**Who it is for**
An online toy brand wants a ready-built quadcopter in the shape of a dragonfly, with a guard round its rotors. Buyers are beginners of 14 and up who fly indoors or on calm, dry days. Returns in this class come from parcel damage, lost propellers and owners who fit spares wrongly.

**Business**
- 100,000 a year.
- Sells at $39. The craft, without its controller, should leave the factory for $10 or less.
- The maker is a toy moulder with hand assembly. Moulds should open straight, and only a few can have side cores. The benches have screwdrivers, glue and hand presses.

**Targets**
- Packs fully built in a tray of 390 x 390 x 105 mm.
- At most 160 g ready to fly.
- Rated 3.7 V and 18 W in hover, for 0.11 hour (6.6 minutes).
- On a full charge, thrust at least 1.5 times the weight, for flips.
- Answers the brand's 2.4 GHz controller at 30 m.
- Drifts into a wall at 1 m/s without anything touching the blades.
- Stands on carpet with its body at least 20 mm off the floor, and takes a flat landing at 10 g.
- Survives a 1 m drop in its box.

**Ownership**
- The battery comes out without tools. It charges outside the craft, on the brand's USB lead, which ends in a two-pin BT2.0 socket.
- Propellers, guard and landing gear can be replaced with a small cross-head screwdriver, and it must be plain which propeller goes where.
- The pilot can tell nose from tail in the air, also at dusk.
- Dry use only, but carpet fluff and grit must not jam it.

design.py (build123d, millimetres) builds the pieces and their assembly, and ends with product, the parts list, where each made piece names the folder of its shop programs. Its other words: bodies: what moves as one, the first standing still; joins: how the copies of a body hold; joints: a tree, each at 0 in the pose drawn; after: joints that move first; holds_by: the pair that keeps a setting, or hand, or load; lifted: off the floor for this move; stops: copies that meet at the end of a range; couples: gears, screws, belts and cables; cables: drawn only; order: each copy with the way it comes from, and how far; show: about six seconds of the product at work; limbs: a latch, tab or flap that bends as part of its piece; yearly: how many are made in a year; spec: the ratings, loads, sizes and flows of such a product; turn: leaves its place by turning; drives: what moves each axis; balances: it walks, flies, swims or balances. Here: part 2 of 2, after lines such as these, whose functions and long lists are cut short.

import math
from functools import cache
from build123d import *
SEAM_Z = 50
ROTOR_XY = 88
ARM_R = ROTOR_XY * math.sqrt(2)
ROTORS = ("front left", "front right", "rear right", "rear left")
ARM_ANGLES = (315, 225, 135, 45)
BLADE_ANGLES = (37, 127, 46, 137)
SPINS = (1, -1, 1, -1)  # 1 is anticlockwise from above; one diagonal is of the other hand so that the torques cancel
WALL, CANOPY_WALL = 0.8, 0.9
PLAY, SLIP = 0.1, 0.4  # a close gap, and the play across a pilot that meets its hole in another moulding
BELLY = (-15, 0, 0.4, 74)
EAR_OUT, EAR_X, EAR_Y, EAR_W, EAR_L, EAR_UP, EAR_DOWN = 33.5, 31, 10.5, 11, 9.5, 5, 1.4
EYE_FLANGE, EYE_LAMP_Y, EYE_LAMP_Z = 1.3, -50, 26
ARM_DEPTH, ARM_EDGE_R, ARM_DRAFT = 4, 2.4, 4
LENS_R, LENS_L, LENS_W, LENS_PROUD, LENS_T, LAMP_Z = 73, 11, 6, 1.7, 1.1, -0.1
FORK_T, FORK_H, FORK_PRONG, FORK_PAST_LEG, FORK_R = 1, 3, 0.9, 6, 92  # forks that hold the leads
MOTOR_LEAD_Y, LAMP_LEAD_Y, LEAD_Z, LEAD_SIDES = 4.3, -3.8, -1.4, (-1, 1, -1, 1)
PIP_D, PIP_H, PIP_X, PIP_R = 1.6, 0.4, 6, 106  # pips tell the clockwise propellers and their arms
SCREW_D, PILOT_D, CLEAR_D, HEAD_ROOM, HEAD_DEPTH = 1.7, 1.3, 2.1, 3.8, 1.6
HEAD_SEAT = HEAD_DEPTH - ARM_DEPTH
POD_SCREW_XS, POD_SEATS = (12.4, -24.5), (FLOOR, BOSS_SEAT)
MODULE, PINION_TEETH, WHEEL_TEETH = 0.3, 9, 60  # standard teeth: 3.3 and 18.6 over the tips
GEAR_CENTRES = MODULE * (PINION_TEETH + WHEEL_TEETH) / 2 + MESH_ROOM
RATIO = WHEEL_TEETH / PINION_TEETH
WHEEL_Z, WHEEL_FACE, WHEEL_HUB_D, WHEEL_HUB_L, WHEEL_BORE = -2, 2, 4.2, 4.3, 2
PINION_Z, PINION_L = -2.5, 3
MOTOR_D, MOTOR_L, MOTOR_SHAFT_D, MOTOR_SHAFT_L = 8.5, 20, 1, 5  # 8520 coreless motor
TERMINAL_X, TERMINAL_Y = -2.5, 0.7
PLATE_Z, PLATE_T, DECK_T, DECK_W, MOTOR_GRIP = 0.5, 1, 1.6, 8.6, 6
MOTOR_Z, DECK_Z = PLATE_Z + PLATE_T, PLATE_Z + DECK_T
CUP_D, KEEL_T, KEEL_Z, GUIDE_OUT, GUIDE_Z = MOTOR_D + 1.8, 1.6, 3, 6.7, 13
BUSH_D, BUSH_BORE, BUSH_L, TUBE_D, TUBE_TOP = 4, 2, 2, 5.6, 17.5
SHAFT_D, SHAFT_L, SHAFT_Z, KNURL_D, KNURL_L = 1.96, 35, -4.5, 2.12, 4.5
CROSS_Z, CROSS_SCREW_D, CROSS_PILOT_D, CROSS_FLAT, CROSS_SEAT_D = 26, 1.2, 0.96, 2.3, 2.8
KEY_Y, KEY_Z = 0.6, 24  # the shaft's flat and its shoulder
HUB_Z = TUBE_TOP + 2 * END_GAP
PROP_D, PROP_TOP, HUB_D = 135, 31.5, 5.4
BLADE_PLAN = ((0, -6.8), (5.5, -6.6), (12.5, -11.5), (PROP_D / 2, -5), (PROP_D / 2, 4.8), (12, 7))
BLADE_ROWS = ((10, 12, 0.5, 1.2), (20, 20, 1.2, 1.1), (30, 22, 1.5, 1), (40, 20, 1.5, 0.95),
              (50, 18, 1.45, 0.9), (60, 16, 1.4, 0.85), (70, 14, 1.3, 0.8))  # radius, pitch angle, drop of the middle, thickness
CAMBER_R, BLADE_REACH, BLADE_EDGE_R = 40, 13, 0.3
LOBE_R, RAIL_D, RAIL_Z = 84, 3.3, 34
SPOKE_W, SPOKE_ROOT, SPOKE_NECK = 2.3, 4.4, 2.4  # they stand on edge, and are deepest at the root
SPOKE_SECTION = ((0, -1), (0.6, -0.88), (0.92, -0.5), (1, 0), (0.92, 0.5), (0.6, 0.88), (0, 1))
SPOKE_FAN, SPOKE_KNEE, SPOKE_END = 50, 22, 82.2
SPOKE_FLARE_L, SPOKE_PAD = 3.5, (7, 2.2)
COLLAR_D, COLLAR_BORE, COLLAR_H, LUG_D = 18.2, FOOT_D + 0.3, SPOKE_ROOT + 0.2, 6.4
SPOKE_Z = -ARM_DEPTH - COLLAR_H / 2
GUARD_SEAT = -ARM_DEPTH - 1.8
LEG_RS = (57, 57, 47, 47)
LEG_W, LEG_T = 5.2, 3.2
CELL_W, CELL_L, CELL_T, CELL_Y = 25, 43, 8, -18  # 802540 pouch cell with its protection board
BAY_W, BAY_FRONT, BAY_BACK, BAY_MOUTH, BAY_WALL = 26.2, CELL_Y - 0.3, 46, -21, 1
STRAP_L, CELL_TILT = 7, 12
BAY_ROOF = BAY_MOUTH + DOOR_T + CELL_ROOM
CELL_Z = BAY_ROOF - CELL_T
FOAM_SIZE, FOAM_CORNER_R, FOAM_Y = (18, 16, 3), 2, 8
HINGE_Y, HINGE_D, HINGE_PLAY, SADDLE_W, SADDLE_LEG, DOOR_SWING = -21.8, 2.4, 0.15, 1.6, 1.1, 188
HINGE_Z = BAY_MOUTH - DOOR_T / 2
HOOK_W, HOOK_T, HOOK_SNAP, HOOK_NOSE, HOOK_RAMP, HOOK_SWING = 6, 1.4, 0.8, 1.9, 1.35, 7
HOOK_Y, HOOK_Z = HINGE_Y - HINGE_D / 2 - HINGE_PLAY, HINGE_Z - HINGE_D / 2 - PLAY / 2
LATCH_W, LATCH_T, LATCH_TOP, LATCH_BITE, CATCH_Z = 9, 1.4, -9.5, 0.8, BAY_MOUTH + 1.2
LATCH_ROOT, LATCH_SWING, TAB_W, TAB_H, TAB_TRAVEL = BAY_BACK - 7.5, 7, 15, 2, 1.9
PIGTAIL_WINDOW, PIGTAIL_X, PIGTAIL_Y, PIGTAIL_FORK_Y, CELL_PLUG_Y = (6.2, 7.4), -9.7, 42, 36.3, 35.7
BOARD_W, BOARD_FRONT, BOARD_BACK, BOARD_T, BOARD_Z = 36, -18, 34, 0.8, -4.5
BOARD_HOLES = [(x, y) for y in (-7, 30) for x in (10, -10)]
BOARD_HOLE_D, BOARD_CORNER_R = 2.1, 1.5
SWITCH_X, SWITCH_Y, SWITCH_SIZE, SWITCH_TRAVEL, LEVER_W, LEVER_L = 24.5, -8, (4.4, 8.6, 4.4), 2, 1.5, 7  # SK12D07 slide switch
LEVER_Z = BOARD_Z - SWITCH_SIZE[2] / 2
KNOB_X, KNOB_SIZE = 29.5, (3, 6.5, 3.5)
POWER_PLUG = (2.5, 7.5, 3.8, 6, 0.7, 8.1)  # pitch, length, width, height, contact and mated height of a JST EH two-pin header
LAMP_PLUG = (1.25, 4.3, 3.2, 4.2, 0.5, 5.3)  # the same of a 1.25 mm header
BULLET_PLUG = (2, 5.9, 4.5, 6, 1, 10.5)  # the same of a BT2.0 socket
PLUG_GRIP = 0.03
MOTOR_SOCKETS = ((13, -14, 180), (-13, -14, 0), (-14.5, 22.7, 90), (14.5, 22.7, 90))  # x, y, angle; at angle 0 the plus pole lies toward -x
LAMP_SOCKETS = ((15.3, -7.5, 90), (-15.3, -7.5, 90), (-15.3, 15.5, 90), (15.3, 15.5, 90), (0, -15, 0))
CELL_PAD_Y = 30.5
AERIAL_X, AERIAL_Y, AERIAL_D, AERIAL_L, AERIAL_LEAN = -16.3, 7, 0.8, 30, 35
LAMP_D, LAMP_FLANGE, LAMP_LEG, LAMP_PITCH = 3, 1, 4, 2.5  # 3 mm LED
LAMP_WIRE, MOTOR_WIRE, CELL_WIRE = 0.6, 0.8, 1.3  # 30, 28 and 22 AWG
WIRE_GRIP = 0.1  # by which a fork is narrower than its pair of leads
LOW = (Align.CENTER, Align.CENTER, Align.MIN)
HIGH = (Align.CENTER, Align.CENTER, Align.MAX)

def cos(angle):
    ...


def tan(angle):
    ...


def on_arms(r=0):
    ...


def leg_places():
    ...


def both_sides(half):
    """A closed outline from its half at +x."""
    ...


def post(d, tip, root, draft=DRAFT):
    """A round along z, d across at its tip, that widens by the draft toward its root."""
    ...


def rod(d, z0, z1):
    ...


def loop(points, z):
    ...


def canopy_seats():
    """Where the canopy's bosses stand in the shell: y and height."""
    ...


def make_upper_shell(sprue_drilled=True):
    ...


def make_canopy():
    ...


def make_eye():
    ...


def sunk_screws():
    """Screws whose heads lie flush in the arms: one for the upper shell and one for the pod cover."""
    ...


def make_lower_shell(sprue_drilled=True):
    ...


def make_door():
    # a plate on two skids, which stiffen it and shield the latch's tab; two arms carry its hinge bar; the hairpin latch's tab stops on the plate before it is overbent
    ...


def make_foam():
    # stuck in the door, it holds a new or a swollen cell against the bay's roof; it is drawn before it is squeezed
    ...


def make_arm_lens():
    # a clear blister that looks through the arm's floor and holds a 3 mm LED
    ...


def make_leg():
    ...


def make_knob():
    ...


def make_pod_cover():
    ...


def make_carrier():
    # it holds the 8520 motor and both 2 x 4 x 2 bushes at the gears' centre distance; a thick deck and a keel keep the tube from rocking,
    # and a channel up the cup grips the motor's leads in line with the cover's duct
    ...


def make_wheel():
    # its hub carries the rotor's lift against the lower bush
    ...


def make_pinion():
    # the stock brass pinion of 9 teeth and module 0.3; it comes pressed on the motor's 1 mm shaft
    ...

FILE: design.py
def shaft_outline(d):
    """Half section of the shaft, with the knurl at its lower end."""
    return [(0, 0), (KNURL_D / 2 - 0.2, 0), (KNURL_D / 2, 0.2), (KNURL_D / 2, KNURL_L - 0.3), (d / 2, KNURL_L), (d / 2, SHAFT_L - 0.6), (d / 2 - 0.4, SHAFT_L), (0, SHAFT_L)]


def make_shaft():
    # knurled for the wheel; its flat turns the propeller's pilot to the cross hole, and the flat's shoulder sets their height
    with BuildPart() as shaft:
        with BuildSketch(Plane.XZ):
            Polygon(*shaft_outline(SHAFT_D), align=None)
        revolve(axis=Axis.Z)
        with Locations((0, KEY_Y, KEY_Z - SHAFT_Z)):
            Box(SHAFT_D, SHAFT_D, SHAFT_L, align=(Align.CENTER, Align.MIN, Align.MIN), mode=Mode.SUBTRACT)
        with Locations((0, 0, CROSS_Z - SHAFT_Z)):
            Cylinder((CROSS_SCREW_D + 0.05) / 2, 2 * SHAFT_D, rotation=(90, 0, 0), mode=Mode.SUBTRACT)
    return shaft.part


def blade_line(x, pitch, drop, depth):
    """Three points of the cambered line across a blade, at a depth under its upper face."""
    way = math.copysign(1, x)
    return [Vector(x, y, PROP_TOP - drop - depth + way * y * tan(pitch) - y * y / (2 * CAMBER_R)) for y in (-BLADE_REACH, 0, BLADE_REACH)]


def blade_rows():
    return [*((-r, *rest) for r, *rest in BLADE_ROWS[::-1]), (0, 0, 0, BLADE_ROWS[0][3]), *BLADE_ROWS]


def make_propeller():
    """Turns anticlockwise, seen from above."""
    sections = []
    for x, pitch, drop, thick in blade_rows():
        upper, lower = blade_line(x, pitch, drop, 0), blade_line(x, pitch, drop, thick)
        sections.append(Wire([Edge.make_spline(upper, parameters=[0, 1, 2]), Edge.make_line(upper[2], lower[2]), Edge.make_spline(lower[::-1], parameters=[0, 1, 2]), Edge.make_line(lower[0], upper[0])]))
    with BuildPart() as bore:  # a D above the shoulder that stands on the shaft's
        add(rod(BUSH_BORE, TUBE_TOP, PROP_TOP + 1))
        with Locations((0, KEY_Y + 0.04, KEY_Z)):
            Box(HUB_D, HUB_D, PROP_TOP, align=(Align.CENTER, Align.MIN, Align.MIN), mode=Mode.SUBTRACT)
    with BuildPart() as propeller:
        add(Solid.make_loft(sections))
        with BuildSketch() as plan:
            Polygon(*BLADE_PLAN, *((-x, -y) for x, y in BLADE_PLAN), align=None)
            tips = plan.vertices().group_by(Axis.X)
            fillet(tips[0] + tips[-1], 2.5)
        extrude(amount=2 * PROP_TOP, mode=Mode.INTERSECT)
        fillet(propeller.faces().sort_by(SortBy.AREA)[-2:].edges(), BLADE_EDGE_R)  # blunt edges, for fingers
        add(post(HUB_D, HUB_Z, PROP_TOP - 0.8))
        add(bore.part, mode=Mode.SUBTRACT)
        chamfer(propeller.edges().filter_by(GeomType.CIRCLE).group_by(Axis.Z)[0].sort_by(SortBy.RADIUS)[0], 0.3)
        with Locations(Location((0, CROSS_FLAT, CROSS_Z), (-90, 0, 0))):  # seat and pilot for the cross screw
            add([rod(CROSS_SEAT_D, 0, 1.5), rod(CROSS_PILOT_D, -HUB_D, 0)], mode=Mode.SUBTRACT)
    return propeller.part


def make_propeller_cw():
    with BuildPart() as propeller:
        add(make_propeller())
        mirror(about=Plane.XZ, mode=Mode.REPLACE)
        with GridLocations(2 * PIP_X, 0, 2, 1):  # a pip under each blade's root
            add(rod(PIP_D, PROP_TOP - BLADE_ROWS[0][3] - 2 * PIP_H, PROP_TOP - 2 * PIP_H))
    return propeller.part


# ---------------------------------------------------------------- guard

def spoke_path(start):
    knee = Vector(SPOKE_KNEE, 0, SPOKE_Z)
    return Wire([Edge.make_line((start, 0, SPOKE_Z), knee), Edge.make_tangent_arc(knee, (1, 0, 0), (SPOKE_END, 0, RAIL_Z))])


def spoke(start):
    """A spoke along +x; it tapers beyond its knee, and its end flares into a pad on the rail's inner side."""
    path = spoke_path(start)
    knee, neck = (SPOKE_KNEE - start) / path.length, 1 - SPOKE_FLARE_L / path.length
    across = lambda t: Plane(path @ t, x_dir=(0, 1, 0), z_dir=path % t)
    sections = []
    for t in (neck * k / 12 for k in range(13)):
        depth = SPOKE_ROOT - (SPOKE_ROOT - SPOKE_NECK) * (max(t - knee, 0) / (neck - knee)) ** 2
        sections.append(across(t) * loop([(u * SPOKE_W / 2, v * depth / 2) for u, v in both_sides(SPOKE_SECTION)], 0))
    with BuildPart() as bar:
        with BuildSketch(across(neck - 0.01)):
            SlotOverall(SPOKE_W - PLAY, SPOKE_PAD[1] - 2 * PLAY)
        with BuildSketch(across(1)):
            SlotOverall(*SPOKE_PAD)
        loft()
        with BuildSketch(across(1)):
            SlotOverall(*SPOKE_PAD)
            split(bisect_by=Plane.XZ.reverse())
        revolve(axis=Axis(path @ 1, (0, 1, 0)), revolution_arc=180)
        add(Solid.make_loft(sections))
    return bar.part


def make_guard():
    waist = ROTOR_XY + math.sqrt(4 * LOBE_R ** 2 - ROTOR_XY ** 2)  # centre of the hollow arc between two lobes
    touch, crest = (ROTOR_XY + waist) / 2, ROTOR_XY + LOBE_R * cos(45)
    with BuildPart() as collar:
        for angle, start in ((-SPOKE_FAN, COLLAR_D / 2 - 0.8), (0, POD_SCREW_XS[0] + 2), (SPOKE_FAN, COLLAR_D / 2 - 0.8)):
            add(Rot(0, 0, angle) * spoke(start))
        with BuildSketch(Plane.XY.offset(SPOKE_Z)) as plan:
            Circle(COLLAR_D / 2)
            with Locations((POD_SCREW_XS[0] - 2, 0)):
                SlotCenterToCenter(4, LUG_D)
        extrude(amount=COLLAR_H / 2, both=True)
        add(rod(COLLAR_BORE, SPOKE_Z - COLLAR_H, 0), mode=Mode.SUBTRACT)
        chamfer(collar.edges().filter_by(GeomType.CIRCLE).filter_by(lambda e: abs(2 * e.radius - COLLAR_BORE) < 0.01).sort_by(Axis.Z)[-1], 0.3)
        with Locations((POD_SCREW_XS[0], 0)):
            add([rod(CLEAR_D, GUARD_SEAT, 0), rod(HEAD_ROOM, SPOKE_Z - COLLAR_H, GUARD_SEAT)], mode=Mode.SUBTRACT)
    with BuildPart() as guard:
        with BuildLine() as rail:
            for angle in range(0, 360, 90):
                at = lambda x, y: Vector(x, y, RAIL_Z).rotate(Axis.Z, angle)
                ThreePointArc(at(touch, ROTOR_XY / 2), at(crest, crest), at(ROTOR_XY / 2, touch))
                ThreePointArc(at(ROTOR_XY / 2, touch), at(0, waist - LOBE_R), at(-ROTOR_XY / 2, touch))
        path = rail.wire()
        with BuildSketch(Plane(path @ 0, x_dir=(0, 0, 1), z_dir=path % 0)):
            Circle(RAIL_D / 2)
        sweep(path=path)
        with Locations(on_arms(ARM_R)):
            add(collar.part)
    return guard.part


# ---------------------------------------------------------------- flight board and bought parts

def board_outline():
    """The board's corners; a wing on the left carries the switch."""
    half, wing = BOARD_W / 2, SWITCH_SIZE[1] / 2 + 2
    return [(-half, BOARD_FRONT), (half, BOARD_FRONT), (half, SWITCH_Y - wing), (SWITCH_X + 0.3, SWITCH_Y - wing), (SWITCH_X + 0.3, SWITCH_Y + wing), (half, SWITCH_Y + wing), (half, BOARD_BACK), (-half, BOARD_BACK)]


def make_board():
    with BuildPart() as board:
        with BuildSketch() as plan:
            Polygon(*board_outline(), align=None)
            fillet(plan.vertices(), BOARD_CORNER_R)
            with Locations(BOARD_HOLES):
                Circle(BOARD_HOLE_D / 2, mode=Mode.SUBTRACT)
        extrude(amount=BOARD_T)
    return board.part


def make_screw(d, length):
    """A pan-head screw for plastics."""
    head_r = 0.95 * d
    with BuildPart() as screw:
        with BuildSketch(Plane.XZ):
            Polygon((0, -length), (0.09 * d, -length), (d / 2, 0.8 * d - length), (d / 2, 0), (head_r, 0), (head_r, 0.48 * d), (0.66 * d, 0.83 * d), (0, 0.83 * d), align=None)
        revolve(axis=Axis.Z)
        with BuildSketch(Plane.XY.offset(0.83 * d)):
            Rectangle(d, 0.22 * d)
            Rectangle(0.22 * d, d)
        extrude(amount=-0.45 * d, mode=Mode.SUBTRACT)
    return screw.part


def make_motor():
    """The can, with its front face at z = 0 and its two terminals on top."""
    with BuildPart() as motor:
        Cylinder(MOTOR_D / 2, MOTOR_L, align=LOW)
        chamfer(motor.edges().filter_by(GeomType.CIRCLE), 0.3)
        add(rod(MOTOR_SHAFT_D + 0.04, 0, MOTOR_L - 3), mode=Mode.SUBTRACT)
        with Locations([(TERMINAL_X, side * TERMINAL_Y, MOTOR_L) for side in (1, -1)]):
            Box(1, 0.8, 0.8, align=LOW)
    return motor.part


def make_motor_shaft():
    with BuildPart() as shaft:
        add(rod(MOTOR_SHAFT_D, -MOTOR_SHAFT_L, MOTOR_L - 3.05))
        chamfer(shaft.edges().sort_by(Axis.Z)[0], 0.15)
    return shaft.part


def make_bush():
    with BuildPart() as bush:
        add(rod(BUSH_D, 0, BUSH_L))
        add(rod(BUSH_BORE, 0, BUSH_L), mode=Mode.SUBTRACT)
        chamfer(bush.edges().filter_by(GeomType.CIRCLE), 0.15)
    return bush.part


def make_lamp():
    with BuildPart() as lamp:
        add(rod(LAMP_D, 0, 5.16))
        fillet(lamp.edges().sort_by(Axis.Z)[-1], 1.35)
        add(rod(3.8, 0, LAMP_FLANGE))
        with Locations((LAMP_PITCH / 2, 0), (-LAMP_PITCH / 2, 0)):
            Box(0.5, 0.5, LAMP_LEG, align=HIGH)
    return lamp.part


def make_aerial():
    """A quarter wave of stiff wire that stands on the board and leans toward the crown."""
    with BuildPart() as aerial:
        with BuildLine(Plane.XZ) as path:
            foot = Line((0, 0), (0, AERIAL_L / 3))
            bend = JernArc(foot @ 1, foot % 1, 5, -AERIAL_LEAN)
            Line(bend @ 1, bend @ 1 + (bend % 1) * (AERIAL_L - foot.length - bend.length))
        with BuildSketch():
            Circle(AERIAL_D / 2)
        sweep(path=path.wire())
    return aerial.part


def make_cell():
    """A pouch cell; its protection board and leads are at +y."""
    with BuildPart() as cell:
        Box(CELL_W, CELL_L, CELL_T, align=(Align.CENTER, Align.MIN, Align.MIN))
        fillet(cell.edges().filter_by(Axis.Y), 1.5)
    return cell.part


def plug_body(size, grip=0):
    """The keyed part of a plug that enters its socket."""
    pitch, length, width, height = size[:4]
    with BuildPart() as body:
        with BuildSketch(Plane.XY.offset(1.2)):
            Rectangle(length - 1.2 + grip, width - 1.2)
            with Locations((0, width / 2 - 0.5)):
                Rectangle(pitch / 2, 1)
        extrude(amount=height - 1.2)
    return body.part


def make_contact(size):
    # pin and crimp of one pole as a single rod, with a collar that holds it in the socket's floor
    with BuildPart() as contact:
        add([rod(size[4], 0, size[5]), rod(size[4] + 0.4, 0.4, 0.8)])
    return contact.part


def poles(size):
    return [Pos(side * size[0] / 2, 0) for side in (1, -1)]


def make_socket(size):
    with BuildPart() as socket:
        Box(*size[1:4], align=LOW)
        add([plug_body(size), *(pole * make_contact(size) for pole in poles(size))], mode=Mode.SUBTRACT)
    return socket.part


def make_plug(size):
    with BuildPart() as plug:
        add(plug_body(size, PLUG_GRIP))
        with Locations((0, 0, size[3])):
            Box(size[1], size[2] - 1.2, size[5] - size[3], align=LOW)
        add([pole * make_contact(size) for pole in poles(size)], mode=Mode.SUBTRACT)
    return plug.part


def make_switch():
    """The case, with its front face at x = 0."""
    with BuildPart() as switch:
        Box(*SWITCH_SIZE, align=(Align.MAX, Align.CENTER, Align.CENTER))
        Box(3, LEVER_W + SWITCH_TRAVEL, LEVER_W + 0.06, align=(Align.MAX, Align.CENTER, Align.CENTER), mode=Mode.SUBTRACT)
        with Locations((-0.5, 0)):
            Box(2.5, LEVER_W + 2 * SWITCH_TRAVEL + 1, LEVER_W + 0.06, align=(Align.MAX, Align.CENTER, Align.CENTER), mode=Mode.SUBTRACT)
    return switch.part


def make_switch_lever():
    with BuildPart() as lever:
        with Locations((-0.53, 0)):
            Box(2.44, LEVER_W + SWITCH_TRAVEL + 1, LEVER_W, align=(Align.MAX, Align.CENTER, Align.CENTER))
            Box(LEVER_L + 0.53, LEVER_W, LEVER_W, align=(Align.MIN, Align.CENTER, Align.CENTER))
    return lever.part


# ---------------------------------------------------------------- places

CRAFT = Pos(0, 0, SEAM_Z)
FLIP = Rot(180, 0, 0)
ARMS = [CRAFT * place for place in on_arms()]
PODS = [arm * Pos(ARM_R, 0) for arm in ARMS]
HUBS = [pod * Rot(0, 0, blade - arm) for pod, blade, arm in zip(PODS, BLADE_ANGLES, ARM_ANGLES)]
MOTORS = [pod * Pos(-GEAR_CENTRES, 0, MOTOR_Z) for pod in PODS]
LEGS = [CRAFT * place * Pos(0, 0, -ARM_DEPTH) for place in leg_places()]
CROSS_SCREWS = [hub * Pos(0, spin * CROSS_FLAT, CROSS_Z) * Rot(-90 * spin, 0, 0) for hub, spin in zip(HUBS, SPINS)]
LAMPS = [arm * Pos(LENS_R, 0, LAMP_Z + LAMP_FLANGE) * FLIP for arm in ARMS] + [CRAFT * Pos(0, EYE_LAMP_Y, EYE_LAMP_Z - LAMP_FLANGE)]
MOTOR_PLUGS, LAMP_PLUGS = ([CRAFT * Pos(x, y, BOARD_Z + BOARD_T) * Rot(0, 0, angle) for x, y, angle in sockets] for sockets in (MOTOR_SOCKETS, LAMP_SOCKETS))
CELL_PLUG = CRAFT * Pos(-BULLET_PLUG[5] / 2, CELL_PLUG_Y, BAY_MOUTH + BULLET_PLUG[1] / 2) * Rot(0, 90, 0)  # it lies on the door, behind the cell
SWITCH = CRAFT * Pos(SWITCH_X, SWITCH_Y, LEVER_Z)
LEVER = SWITCH * Pos(0, -SWITCH_TRAVEL / 2)  # switched off

if __name__ == "__main__":
    cover, carrier, wheel, pinion, shaft, bush = make_pod_cover(), make_carrier(), make_wheel(), make_pinion(), make_shaft(), make_bush()
    propeller, propeller_cw, motor, motor_shaft = make_propeller(), make_propeller_cw(), make_motor(), make_motor_shaft()
    leg, lens, lamp = make_leg(), make_arm_lens(), make_lamp()
    screw_5, screw_6, screw_8, cross_screw = make_screw(SCREW_D, 5), make_screw(SCREW_D, 6), make_screw(SCREW_D, 8), make_screw(CROSS_SCREW_D, 5)
    power_socket, power_plug, lamp_socket, lamp_plug = make_socket(POWER_PLUG), make_plug(POWER_PLUG), make_socket(LAMP_PLUG), make_plug(LAMP_PLUG)
    power_contact, lamp_contact, bullet_contact = make_contact(POWER_PLUG), make_contact(LAMP_PLUG), make_contact(BULLET_PLUG)
    assembly = Compound(children=[
        CRAFT * make_lower_shell(),  # Lower shell-1
        CRAFT * make_upper_shell(),  # Upper shell-1
        CRAFT * make_canopy(),  # Canopy-1
        CRAFT * make_eye(),  # Eye-1
        CRAFT * make_guard(),  # Guard-1
        CRAFT * make_door(),  # Door-1
        CRAFT * Pos(0, FOAM_Y, BAY_MOUTH) * make_foam(),  # Foam pad-1
        *[place * leg for place in LEGS],  # Leg
        *[arm * Pos(LENS_R, 0) * lens for arm in ARMS],  # Arm lens
        *[place * lamp for place in LAMPS],  # Lamp
        *[pod * cover for pod in PODS],  # Pod cover
        *[pod * carrier for pod in PODS],  # Carrier
        *[pod * Pos(0, 0, z) * bush for z in (PLATE_Z, TUBE_TOP - BUSH_L) for pod in PODS],  # Bush
        *[place * motor for place in MOTORS],  # Motor
        *[place * motor_shaft for place in MOTORS],  # Motor shaft
        *[place * Pos(0, 0, PINION_Z - MOTOR_Z) * pinion for place in MOTORS],  # Pinion
        *[pod * Pos(0, 0, WHEEL_Z) * Rot(0, 0, 180 / WHEEL_TEETH) * wheel for pod in PODS],  # Wheel
        *[hub * Pos(0, 0, SHAFT_Z) * Rot(0, 0, 90 - 90 * spin) * shaft for hub, spin in zip(HUBS, SPINS)],  # Rotor shaft
        HUBS[0] * propeller,  # Front propeller CCW-1
        HUBS[1] * propeller_cw,  # Front propeller CW-1
        HUBS[2] * propeller,  # Rear propeller CCW-1
        HUBS[3] * propeller_cw,  # Rear propeller CW-1
        *[place * cross_screw for place in CROSS_SCREWS],  # Propeller screw
        CRAFT * Pos(0, 0, BOARD_Z) * make_board(),  # Flight board-1
        *[place * power_socket for place in MOTOR_PLUGS],  # Motor socket
        *[place * power_plug for place in MOTOR_PLUGS],  # Motor plug
        *[place * lamp_socket for place in LAMP_PLUGS],  # Lamp socket
        *[place * lamp_plug for place in LAMP_PLUGS],  # Lamp plug
        CELL_PLUG * make_socket(BULLET_PLUG),  # Cell socket-1
        CELL_PLUG * make_plug(BULLET_PLUG),  # Cell plug-1
        *[place * pole * power_contact for place in MOTOR_PLUGS for pole in poles(POWER_PLUG)],  # Large contact
        *[place * pole * lamp_contact for place in LAMP_PLUGS for pole in poles(LAMP_PLUG)],  # Small contact
        *[CELL_PLUG * pole * bullet_contact for pole in poles(BULLET_PLUG)],  # Bullet contact
        CRAFT * Pos(AERIAL_X, AERIAL_Y, BOARD_Z + BOARD_T) * make_aerial(),  # Aerial-1
        CRAFT * Pos(0, CELL_Y, CELL_Z) * make_cell(),  # Cell-1
        SWITCH * make_switch(),  # Switch-1
        LEVER * make_switch_lever(),  # Switch lever-1
        LEVER * Pos(KNOB_X - SWITCH_X, 0) * Rot(0, 90, 0) * make_knob(),  # Switch knob-1
        *[CRAFT * Pos(x, y, BOARD_Z + BOARD_T) * screw_5 for x, y in BOARD_HOLES],  # Board screw
        *[CRAFT * Pos(0, y, z - WALL) * FLIP * screw_5 for y, z in canopy_seats()],  # Canopy screw
        *[CRAFT * Pos(x, EAR_Y, -EAR_DOWN) * FLIP * screw_5 for x in (EAR_X, -EAR_X)],  # Ear screw
        *[CRAFT * place * Pos(0, 0, HEAD_SEAT) * FLIP * screw_6 for place in sunk_screws()],  # Arm screw
        *[place * Pos(0, 0, -LEG_T) * FLIP * screw_8 for place in LEGS],  # Leg screw
        *[pod * Pos(POD_SCREW_XS[0], 0, GUARD_SEAT) * FLIP * screw_8 for pod in PODS],  # Guard screw
    ])


# ---------------------------------------------------------------- wiring, order of assembly and product

def spot(place, x=0, y=0, z=0):
    return [round(v, 2) for v in (place * Pos(x, y, z)).position]


def heading(place, x, y, z):
    return [round(v, 3) for v in ((place * Pos(x, y, z)).position - place.position).normalized()]


def via(place, point, way):
    """A point of a cable, with its direction there."""
    return ["frame", spot(place, *point), heading(place, *way)]


def lead_start(k, plug, size, side):
    """The plug's pole that lies toward that side of arm k: whether it is the plus, and its top."""
    x = max((size[0] / 2, -size[0] / 2), key=lambda x: side * (ARMS[k].inverse() * plug * Pos(x, 0)).position.Y)
    return x < 0, via(plug, (x, 0, size[5]), (0, 0, 1))


def into_arm(k, start, across):
    """From a plug, over the board's edge, and down into the first fork of arm k."""
    here = (ARMS[k].inverse() * Pos(*start[1])).position
    mouth = LEG_RS[k] - 6
    way = Vector(mouth - here.X, across - here.Y).normalized()
    crest = here + way * 3 + Vector(0, 0, 3)
    return [start, via(ARMS[k], crest, way), via(ARMS[k], (mouth, across, 1.5), (4, 0, -1)), via(ARMS[k], (LEG_RS[k] + FORK_PAST_LEG, across, LEAD_Z), (1, 0, 0))]


def motor_lead(k, side):
    """Through both forks, past the cover's boss, and up the carrier's channel to the motor's back."""
    hand, y, top = LEAD_SIDES[k], side * (MOTOR_WIRE / 2 - WIRE_GRIP / 4), MOTOR_Z + MOTOR_L + 0.5
    across, channel, bend = hand * MOTOR_LEAD_Y + y, -GEAR_CENTRES - CUP_D / 2 - 0.65, 3 * MOTOR_WIRE
    plus, start = lead_start(k, MOTOR_PLUGS[k], POWER_PLUG, side)
    return {"d": MOTOR_WIRE, "finish": LEAD_COLOURS[SPINS[k]][plus], "through": [
        *into_arm(k, start, across), via(ARMS[k], (FORK_R, across, LEAD_Z), (1, 0, 0)), via(PODS[k], (POD_SCREW_XS[1], across, DECK_Z + 0.3), (5, -hand, 1)),
        via(PODS[k], (channel - bend, y, DECK_Z + 0.6), (5, -hand, 0)), via(PODS[k], (channel, y, DECK_Z + 0.6 + bend), (0, 0, 1)),
        via(PODS[k], (channel, y, GUIDE_Z), (0, 0, 1)), via(PODS[k], (channel, side * TERMINAL_Y, top - bend), (0, 0, 1)),
        via(PODS[k], (channel + bend, side * TERMINAL_Y, top), (1, 0, 0)), via(PODS[k], (TERMINAL_X - GEAR_CENTRES - 0.5, side * TERMINAL_Y, top), (1, 0, 0))]}


def lamp_lead(k, side):
    """Through its fork and up to a leg of the lamp; the outer lead takes the further leg."""
    hand = LEAD_SIDES[k]
    across, leg = hand * LAMP_LEAD_Y + side * (LAMP_WIRE / 2 - WIRE_GRIP / 4), LENS_R - hand * side * LAMP_PITCH / 2
    plus, start = lead_start(k, LAMP_PLUGS[k], LAMP_PLUG, side)
    return {"d": LAMP_WIRE, "finish": LEAD_COLOURS[0][plus], "through": [
        *into_arm(k, start, across), via(ARMS[k], (leg - 3.5, across, 2.2), (3, 0, 1)),
        via(ARMS[k], (leg, -hand * 0.25, LAMP_Z + LAMP_FLANGE + LAMP_LEG - 1.5), (0, hand, 0))]}


def eye_lead(side):
    """With a loop of slack, so that the upper shell lifts far enough to unplug it."""
    return {"d": LAMP_WIRE, "finish": LEAD_COLOURS[0][side < 0], "through": [
        via(LAMP_PLUGS[4], (side * LAMP_PLUG[0] / 2, 0, LAMP_PLUG[5]), (0, 0, 1)), via(LAMP_PLUGS[4], (side, 10, 16), (0, 1, 0)),
        via(LAMP_PLUGS[4], (7, 22 - side, 19), (1, 0, 0)), via(LAMP_PLUGS[4], (14 - side, 6, 19), (0, -1, 0)),
        via(LAMPS[4], (side * LAMP_PITCH / 2 + 3, 10, -13 - side / 2), (-1, -2, 0)), via(LAMPS[4], (side * LAMP_PITCH / 2, 0, -LAMP_LEG), (0, 0, 1))]}


def cell_lead(side):
    """From under the cell's end tape, below the stop, and round to its plug; the plus lead is the upper."""
    end, bend = CELL_Y + CELL_L, 3.2 * CELL_WIRE
    z, turn = CELL_Z + 1.8 - side * 0.7, BAY_W / 2 - CELL_WIRE
    return {"d": CELL_WIRE, "finish": LEAD_COLOURS[0][side < 0], "through": [
        via(CRAFT, (-6, end, z), (1, 1, 0)), via(CRAFT, (turn - bend, CELL_PLUG_Y - 2 * bend, z), (1, 0, 0)), via(CRAFT, (turn, CELL_PLUG_Y - bend, z - 0.5), (0, 1, 0)),
        via(CELL_PLUG, (side * BULLET_PLUG[0] / 2, 0, BULLET_PLUG[5]), (0, 0, -1))]}


def pigtail(side):
    """From the board, through the fork that grips it, and down through the roof; its loop in the tail lets the socket come 25 mm out of the bay."""
    gap, bend = side * (CELL_WIRE / 2 - WIRE_GRIP / 4), 3 * CELL_WIRE
    z, wide = BOARD_Z - bend, -PIGTAIL_X / 2 + gap
    return {"d": CELL_WIRE, "finish": LEAD_COLOURS[0][side < 0], "through": [
        via(CRAFT, (side * BULLET_PLUG[0] / 2, CELL_PAD_Y, BOARD_Z), (0, 0, -1)), via(CRAFT, (gap, CELL_PAD_Y + bend, z), (0, 1, 0)), via(CRAFT, (gap, PIGTAIL_FORK_Y + 1, z), (0, 1, 0)),
        via(CRAFT, (gap, BAY_BACK + 1, z + 1.5), (0, 1, 0.2)), via(CRAFT, (PIGTAIL_X / 2, BAY_BACK + 1 + wide, z + 2.5), (-1, 0, 0)),
        via(CRAFT, (PIGTAIL_X - 1.2 * gap, BAY_BACK + 0.5, z + 1.5), (0, -2, -1)), via(CRAFT, (PIGTAIL_X - 0.5 - gap, PIGTAIL_Y - 2, BAY_ROOF - 2.5 - gap), (0, -1, -1.1)),
        via(CELL_PLUG, (side * BULLET_PLUG[0] / 2, 0, 0), (0, 0, 1))]}


def copies(name, first=1, last=4):
    return [f"{name}-{n}" for n in range(first, last + 1)]


def put(names, way=None, travel=20):
    return {"put": names} if way is None else {"put": names, "from": way, "travel": travel}


def drive_steps(n):
    """Drive n is built aside: rotor shaft from below, motor with its pinion from above. It is carried by the shaft's upper end, with the carrier lying on the wheel."""
    return [{"group": f"rotor {n}", "steps": [put([f"Rotor shaft-{n}"]), put([f"Wheel-{n}"], UP, 40)]},
            {"group": f"drive {n}", "steps": [put([f"Carrier-{n}"]), put([f"Bush-{n}"], DOWN, 10), put([f"Bush-{n + 4}"], UP, 10), put([f"@rotor {n}"], DOWN, 40), put([f"Motor-{n}", f"Motor shaft-{n}", f"Pinion-{n}"], UP, 30)]},
            {"group": f"light {n}", "steps": [put([f"Arm lens-{n}"]), put([f"Lamp-{n}"], UP, 10)]},
            put([f"@light {n}"], UP), put([f"@drive {n}"], UP)]


UP, DOWN = [0, 0, 1], [0, 0, -1]
NUMBERS = (1, 2, 3, 4)
PROPELLERS = ("Front propeller CCW-1", "Front propeller CW-1", "Rear propeller CCW-1", "Rear propeller CW-1")
LEAD_COLOURS = {0: ("black plastic", "red plastic"), 1: ("black plastic", "white plastic"), -1: ("blue plastic", "red plastic")}  # minus and plus: of lamps and cell, and of the motors by their rotor's spin
LIME, GREEN, DARK, GREY, ORANGE, FOREST = (f"{colour} plastic" for colour in ("#aed01e", "#3cb034", "#3a393c", "#5c5b5e", "#f0a010", "#0c7a38"))
MOTOR = "coreless motor 8520 with 9-tooth brass pinion of module 0.3, 3.7 V 2.2 A, 0.5 ohm, 50000 rpm"
SLIDE_SWITCH = "slide switch SK12D07, 30 V 0.3 A"
POWER_HEADER, LAMP_HEADER, BULLET_SOCKET = "JST EH header, 2 pins, 3 A", "1.25 mm header, 2 pins, 1 A", "BT2.0 socket, 2 pins, 9 A"
TOP_HEADERS = copies("Motor socket") + copies("Large contact", 1, 8) + copies("Lamp socket", 1, 5) + copies("Small contact", 1, 10)
CELL_SOCKET = ["Cell socket-1", *copies("Bullet contact", 1, 2)]
# At the rotor, with 0.69 mN m an ampere over 0.15 A, gears of 90%, 0.12 ohm in each motor's leads and switch, and 0.07 ohm in the cell and its leads:
HOVER_TORQUE, FULL_TORQUE, FULL_RPM = 0.0041, 0.0052, 5030  # 1.13 A in hover at 4,450 rpm; 1.4 A and 0.43 N at full throttle on 3.7 V
FULL_THRUST = 0.525  # N a rotor on a full cell of 4.2 V, at 5,550 rpm and 1.7 A
LATCH_Y = BAY_BACK - 2.8


def spin(turns, seconds, faster=()):
    """All rotors have come so many turns; the faster ones a quarter turn more."""
    return {"move": {name: way * 360 * (turns + 0.25 * (k in faster)) for k, (name, way) in enumerate(zip(ROTORS, SPINS))}, "seconds": seconds, "steady": True}


product = {
    "name": "Dragonfly toy quadcopter with rotor guard",
    "yearly": 100000,
    "pieces": {
        "Lower shell": {"folder": "lower_shell", "material": "PP", "finish": DARK},
        "Upper shell": {"folder": "upper_shell", "material": "PP", "finish": LIME},
        "Canopy": {"folder": "canopy", "material": "ABS", "finish": GREEN},
        "Eye": {"folder": "eye", "material": "PC", "finish": "#4a4650 plastic"},
        "Guard": {"folder": "guard", "material": "PP", "finish": GREY},
        "Door": {"folder": "door", "material": "ABS", "finish": DARK},
        "Foam pad": {"folder": "foam_pad", "material": "foam", "finish": "black foam"},
        "Leg": {"folder": "leg", "material": "PP", "finish": GREY},
        "Arm lens": {"folder": "arm_lens", "material": "PC", "finish": "clear"},
        "Pod cover": {"folder": "pod_cover", "material": "PP", "finish": LIME},
        "Carrier": {"folder": "carrier", "material": "PA6-GF30", "finish": LIME},
        "Wheel": {"folder": "wheel", "material": "acetal (POM)", "finish": "white plastic"},
        "Rotor shaft": {"folder": "rotor_shaft", "material": "stainless steel 304", "finish": "stainless steel"},
        "Front propeller CCW": {"folder": "propeller_ccw", "material": "PP", "finish": ORANGE},
        "Front propeller CW": {"folder": "propeller_cw", "material": "PP", "finish": ORANGE},
        "Rear propeller CCW": {"folder": "propeller_ccw", "material": "PP", "finish": FOREST},
        "Rear propeller CW": {"folder": "propeller_cw", "material": "PP", "finish": FOREST},
        "Switch knob": {"folder": "switch_knob", "material": "ABS", "finish": DARK},
        "Flight board": {"folder": "flight_board", "material": "FR4", "finish": "green"},
        "Motor": {"bought": MOTOR, "finish": "nickel steel", "material": "steel", "grams": 4.85},
        "Motor shaft": {"bought": MOTOR, "finish": "stainless steel", "material": "steel", "grams": 0.15},
        "Pinion": {"bought": MOTOR, "finish": "brass", "material": "brass C360", "grams": 0.12},
        "Bush": {"bought": "oiled sintered bronze bush 2 x 4 x 2", "finish": "bronze", "material": "sintered bronze", "grams": 0.12},
        "Cell": {"bought": "lithium-polymer pouch cell 802540, 3.7 V 650 mAh 25 C, with protection board and thermistor", "finish": "aluminium", "grams": 18},
        "Lamp": {"bought": "LED 3"},
        "Switch": {"bought": SLIDE_SWITCH, "finish": "nickel steel", "grams": 0.35},
        "Switch lever": {"bought": SLIDE_SWITCH, "finish": "black plastic", "grams": 0.05},
        "Motor socket": {"bought": POWER_HEADER, "finish": "white plastic", "material": "PA6", "grams": 0.1},
        "Motor plug": {"bought": "JST EH plug, 2 pins, 3 A", "finish": "white plastic", "material": "PA6", "grams": 0.12},
        "Lamp socket": {"bought": LAMP_HEADER, "finish": "white plastic", "material": "PA6", "grams": 0.03},
        "Lamp plug": {"bought": "1.25 mm plug, 2 pins, 1 A", "finish": "white plastic", "material": "PA6", "grams": 0.04},
        "Cell socket": {"bought": BULLET_SOCKET, "finish": "white plastic", "material": "PA6", "grams": 0.15},
        "Cell plug": {"bought": "BT2.0 plug, 2 pins, 9 A", "finish": "white plastic", "material": "PA6", "grams": 0.25},
        "Large contact": {"bought": POWER_HEADER, "finish": "nickel steel", "material": "brass C260", "grams": 0.02},
        "Small contact": {"bought": LAMP_HEADER, "finish": "nickel steel", "material": "brass C260", "grams": 0.01},
        "Bullet contact": {"bought": BULLET_SOCKET, "finish": "brass", "material": "brass C260", "grams": 0.05},
        "Aerial": {"bought": "insulated solid copper wire, 26 AWG, 30 mm", "finish": "white plastic", "material": "copper", "grams": 0.05},
        "Propeller screw": {"bought": "TAPPING 1.2x5"},
        "Board screw": {"bought": "TAPPING 1.7x5"},
        "Canopy screw": {"bought": "TAPPING 1.7x5"},
        "Ear screw": {"bought": "TAPPING 1.7x5"},
        "Arm screw": {"bought": "TAPPING 1.7x6"},
        "Leg screw": {"bought": "TAPPING 1.7x8"},
        "Guard screw": {"bought": "TAPPING 1.7x8"},
    },
    "bodies": {
        "frame": ["Lower shell-1"],
        **{f"{name} rotor": [propeller, f"Rotor shaft-{n}", f"Wheel-{n}", f"Propeller screw-{n}"] for n, name, propeller in zip(NUMBERS, ROTORS, PROPELLERS)},
        **{f"{name} armature": [f"Motor shaft-{n}", f"Pinion-{n}"] for n, name in zip(NUMBERS, ROTORS)},
        "door": ["Door-1", "Foam pad-1"],
        "slider": ["Switch lever-1", "Switch knob-1"],
    },
    "joins": [
        *([f"{inner}-{n}", f"{outer}-{n}", "press"] for n in NUMBERS for inner, outer in (("Rotor shaft", "Wheel"), ("Motor", "Carrier"), ("Bush", "Carrier"))),
        *([f"Lamp-{n}", f"Arm lens-{n}", "glue"] for n in NUMBERS),
        *([f"Bush-{n + 4}", f"Carrier-{n}", "press"] for n in NUMBERS),
        ["Lamp-5", "Eye-1", "glue"], ["Eye-1", "Canopy-1", "glue"], ["Foam pad-1", "Door-1", "glue"], ["Switch lever-1", "Switch knob-1", "glue"],
        *([part, "Flight board-1", "solder"] for part in (*TOP_HEADERS, "Switch-1", "Aerial-1")),
        *([f"{kind} plug-{n}", f"{kind} socket-{n}", "press"] for kind, count in (("Motor", 4), ("Lamp", 5), ("Cell", 1)) for n in range(1, count + 1)),
    ],

    "joints": [
        *({"name": name, "type": "hinge", "on": "frame", "moves": f"{name} rotor", "at": spot(pod, z=TUBE_TOP / 2), "axis": UP} for name, pod in zip(ROTORS, PODS)),
        *({"name": f"{name} motor", "type": "hinge", "on": "frame", "moves": f"{name} armature", "at": spot(place), "axis": UP} for name, place in zip(ROTORS, MOTORS)),
        # the latch holds the door shut; unlatched it swings freely, with the craft upside down in the hand
        {"name": "door", "type": "hinge", "on": "frame", "moves": "door", "at": spot(CRAFT, 0, HINGE_Y, HINGE_Z), "axis": [-1, 0, 0], "range": [0, DOOR_SWING],
         "after": {"latch": LATCH_SWING}, "holds_by": ["Door-1", "Lower shell-1"], "lifted": True},
        {"name": "power", "type": "slide", "on": "frame", "moves": "slider", "at": spot(LEVER), "axis": [0, 1, 0], "range": [0, SWITCH_TRAVEL], "holds_by": ["Switch lever-1", "Switch-1"]},
    ],
    "limbs": [{"name": "latch", "of": "Door-1", "box": [[-TAB_W / 2 - 0.5, BAY_BACK - 3.6, BAY_MOUTH - 4], [TAB_W / 2 + 0.5, BAY_BACK + 2, LATCH_TOP - 1.5]],
               "at": spot(CRAFT, 0, LATCH_Y, LATCH_TOP - 1.5), "axis": [-1, 0, 0], "range": [0, LATCH_SWING]},
              {"name": "hook", "of": "Lower shell-1", "box": [[-HOOK_W / 2 - 0.5, HOOK_Y - 2 * HOOK_T, HOOK_Z - HOOK_NOSE - 0.5], [HOOK_W / 2 + 0.5, HINGE_Y + HINGE_D / 2, BELLY[0] - 0.3]],
               "at": spot(CRAFT, 0, HOOK_Y - HOOK_T / 2, BELLY[0] - 0.3), "axis": [-1, 0, 0], "range": [0, HOOK_SWING]}],
    "stops": [{"joint": "door", "at": angle, "between": ["Door-1", "Lower shell-1"]} for angle in (0, DOOR_SWING)]
             + [{"joint": "power", "at": end, "between": ["Switch lever-1", "Switch-1"]} for end in (0, SWITCH_TRAVEL)],
    "couples": [{"follows": f"{name} motor", "drive": name, "ratio": -RATIO, "between": [f"Pinion-{n}", f"Wheel-{n}"]} for n, name in zip(NUMBERS, ROTORS)],
    "drives": [{"joint": name, "by": [f"Motor-{n}", f"Motor shaft-{n}"], "rated": HOVER_TORQUE, "peak": FULL_TORQUE, "speed": 6 * FULL_RPM, "brake": False} for n, name in zip(NUMBERS, ROTORS)],
    "balances": True,
    # Rails: VBAT, 3.7 V from the cell through its protection board, its 22 AWG pair, the BT2.0 plug, the board's 22 AWG pigtail at J1 and the 10 A fuse F1,
    # 4.6 A in hover and 7.4 A at most; +3V0 from the regulator U4, 40 mA, behind the switch SW1, which carries nothing else. The cell's thermistor is on its protection board.
    # Motors 1 to 4: VBAT and the MOSFETs Q1 to Q4 with their freewheel diodes, 1.7 A each at full throttle, through J2 to J5 and a 28 AWG pair in each arm.
    # Each MOSFET has a 20 milliohm shunt, R21 to R24, that U1 reads in every pulse. U1 holds a starting or blocked motor to 3 A and all four to 7.3 A,
    # and stops them all once one has been at its limit for 0.3 s.
    # Lamps 1 to 5: VBAT and the MOSFET Q5, 12 mA each, through J6 to J10 and a pair to each arm and to the eye.
    # The gyro U2 (I2C) and the radio U3 (SPI, wire aerial) sit on the board with the controller U1, which also reads the cell's voltage. There are no brakes or encoders.
    # Stop: SW1 cuts the logic's supply, and pull-down resistors then hold every motor off.
    "cables": [*(lead(k, side) for lead in (motor_lead, lamp_lead) for k in range(4) for side in (1, -1)), *(lead(side) for lead in (eye_lead, cell_lead, pigtail) for side in (1, -1))],
    "order": [
        put(["Lower shell-1"]),
        *(step for n in NUMBERS for step in drive_steps(n)),
        {"group": "board", "steps": [put(["Flight board-1"]), put([*TOP_HEADERS, "Aerial-1"], UP), put(["Switch-1", "Switch lever-1"], DOWN)]},
        put(["@board"], UP, 30), put(copies("Board screw"), UP), put(copies("Motor plug") + copies("Lamp plug", 1, 5), UP),
        {"group": "eye", "steps": [put(["Eye-1"]), put(["Lamp-5"], DOWN)]},
        {"group": "canopy", "steps": [put(["Canopy-1"]), put(["@eye"], DOWN, 40)]},
        {"group": "top", "steps": [put(["Upper shell-1"]), put(["@canopy"], UP, 45), put(copies("Canopy screw", 1, 2), DOWN, 40)]},
        put(["@top"], UP, 40), put(copies("Arm screw") + copies("Ear screw", 1, 2), DOWN), put(["Switch knob-1"], [1, 0, 0], 10),
        put(copies("Pod cover"), UP, 40), put(copies("Arm screw", 5, 8), DOWN),
        {"put": ["Cell-1"], "turn": {"at": spot(CRAFT, 0, BAY_FRONT + STRAP_L - 1.5, CELL_Z), "axis": [-1, 0, 0], "angle": CELL_TILT}, "path": [[0, 8, -8 * tan(CELL_TILT)], [0, 0, -20]]},
        {"group": "cell plug", "steps": [put(CELL_SOCKET), put(["Cell plug-1"], [1, 0, 0], 15)]}, put(["@cell plug"], DOWN),
        {"group": "door", "steps": [put(["Door-1"]), put(["Foam pad-1"], UP)]}, put(["@door"], DOWN),
        put(copies("Leg"), DOWN), put(copies("Leg screw"), DOWN),
        put(["Guard-1"], DOWN, 90), put(copies("Guard screw"), DOWN),
        put(list(PROPELLERS), UP), *(put([f"Propeller screw-{n}"], heading(place, 0, 0, 1), 8) for n, place in zip(NUMBERS, CROSS_SCREWS)),
    ],
    "show": [{"move": {"power": SWITCH_TRAVEL}, "seconds": 0.3}, {"light": True, "seconds": 0.3}, spin(1, 1.5), spin(4, 1.5), spin(8, 1.5, faster=(2, 3)), spin(12, 1.5, faster=(0, 1))],
    "spec": {"grams": 122, "size": [347, 347, 93], "volts": 3.7, "watts": 18, "run_hours": 0.11,
             "loads": [{"on": f"Carrier-{n}", "newtons": FULL_THRUST, "way": UP, "at": spot(pod, z=PLATE_Z)} for n, pod in zip(NUMBERS, PODS)]},
}
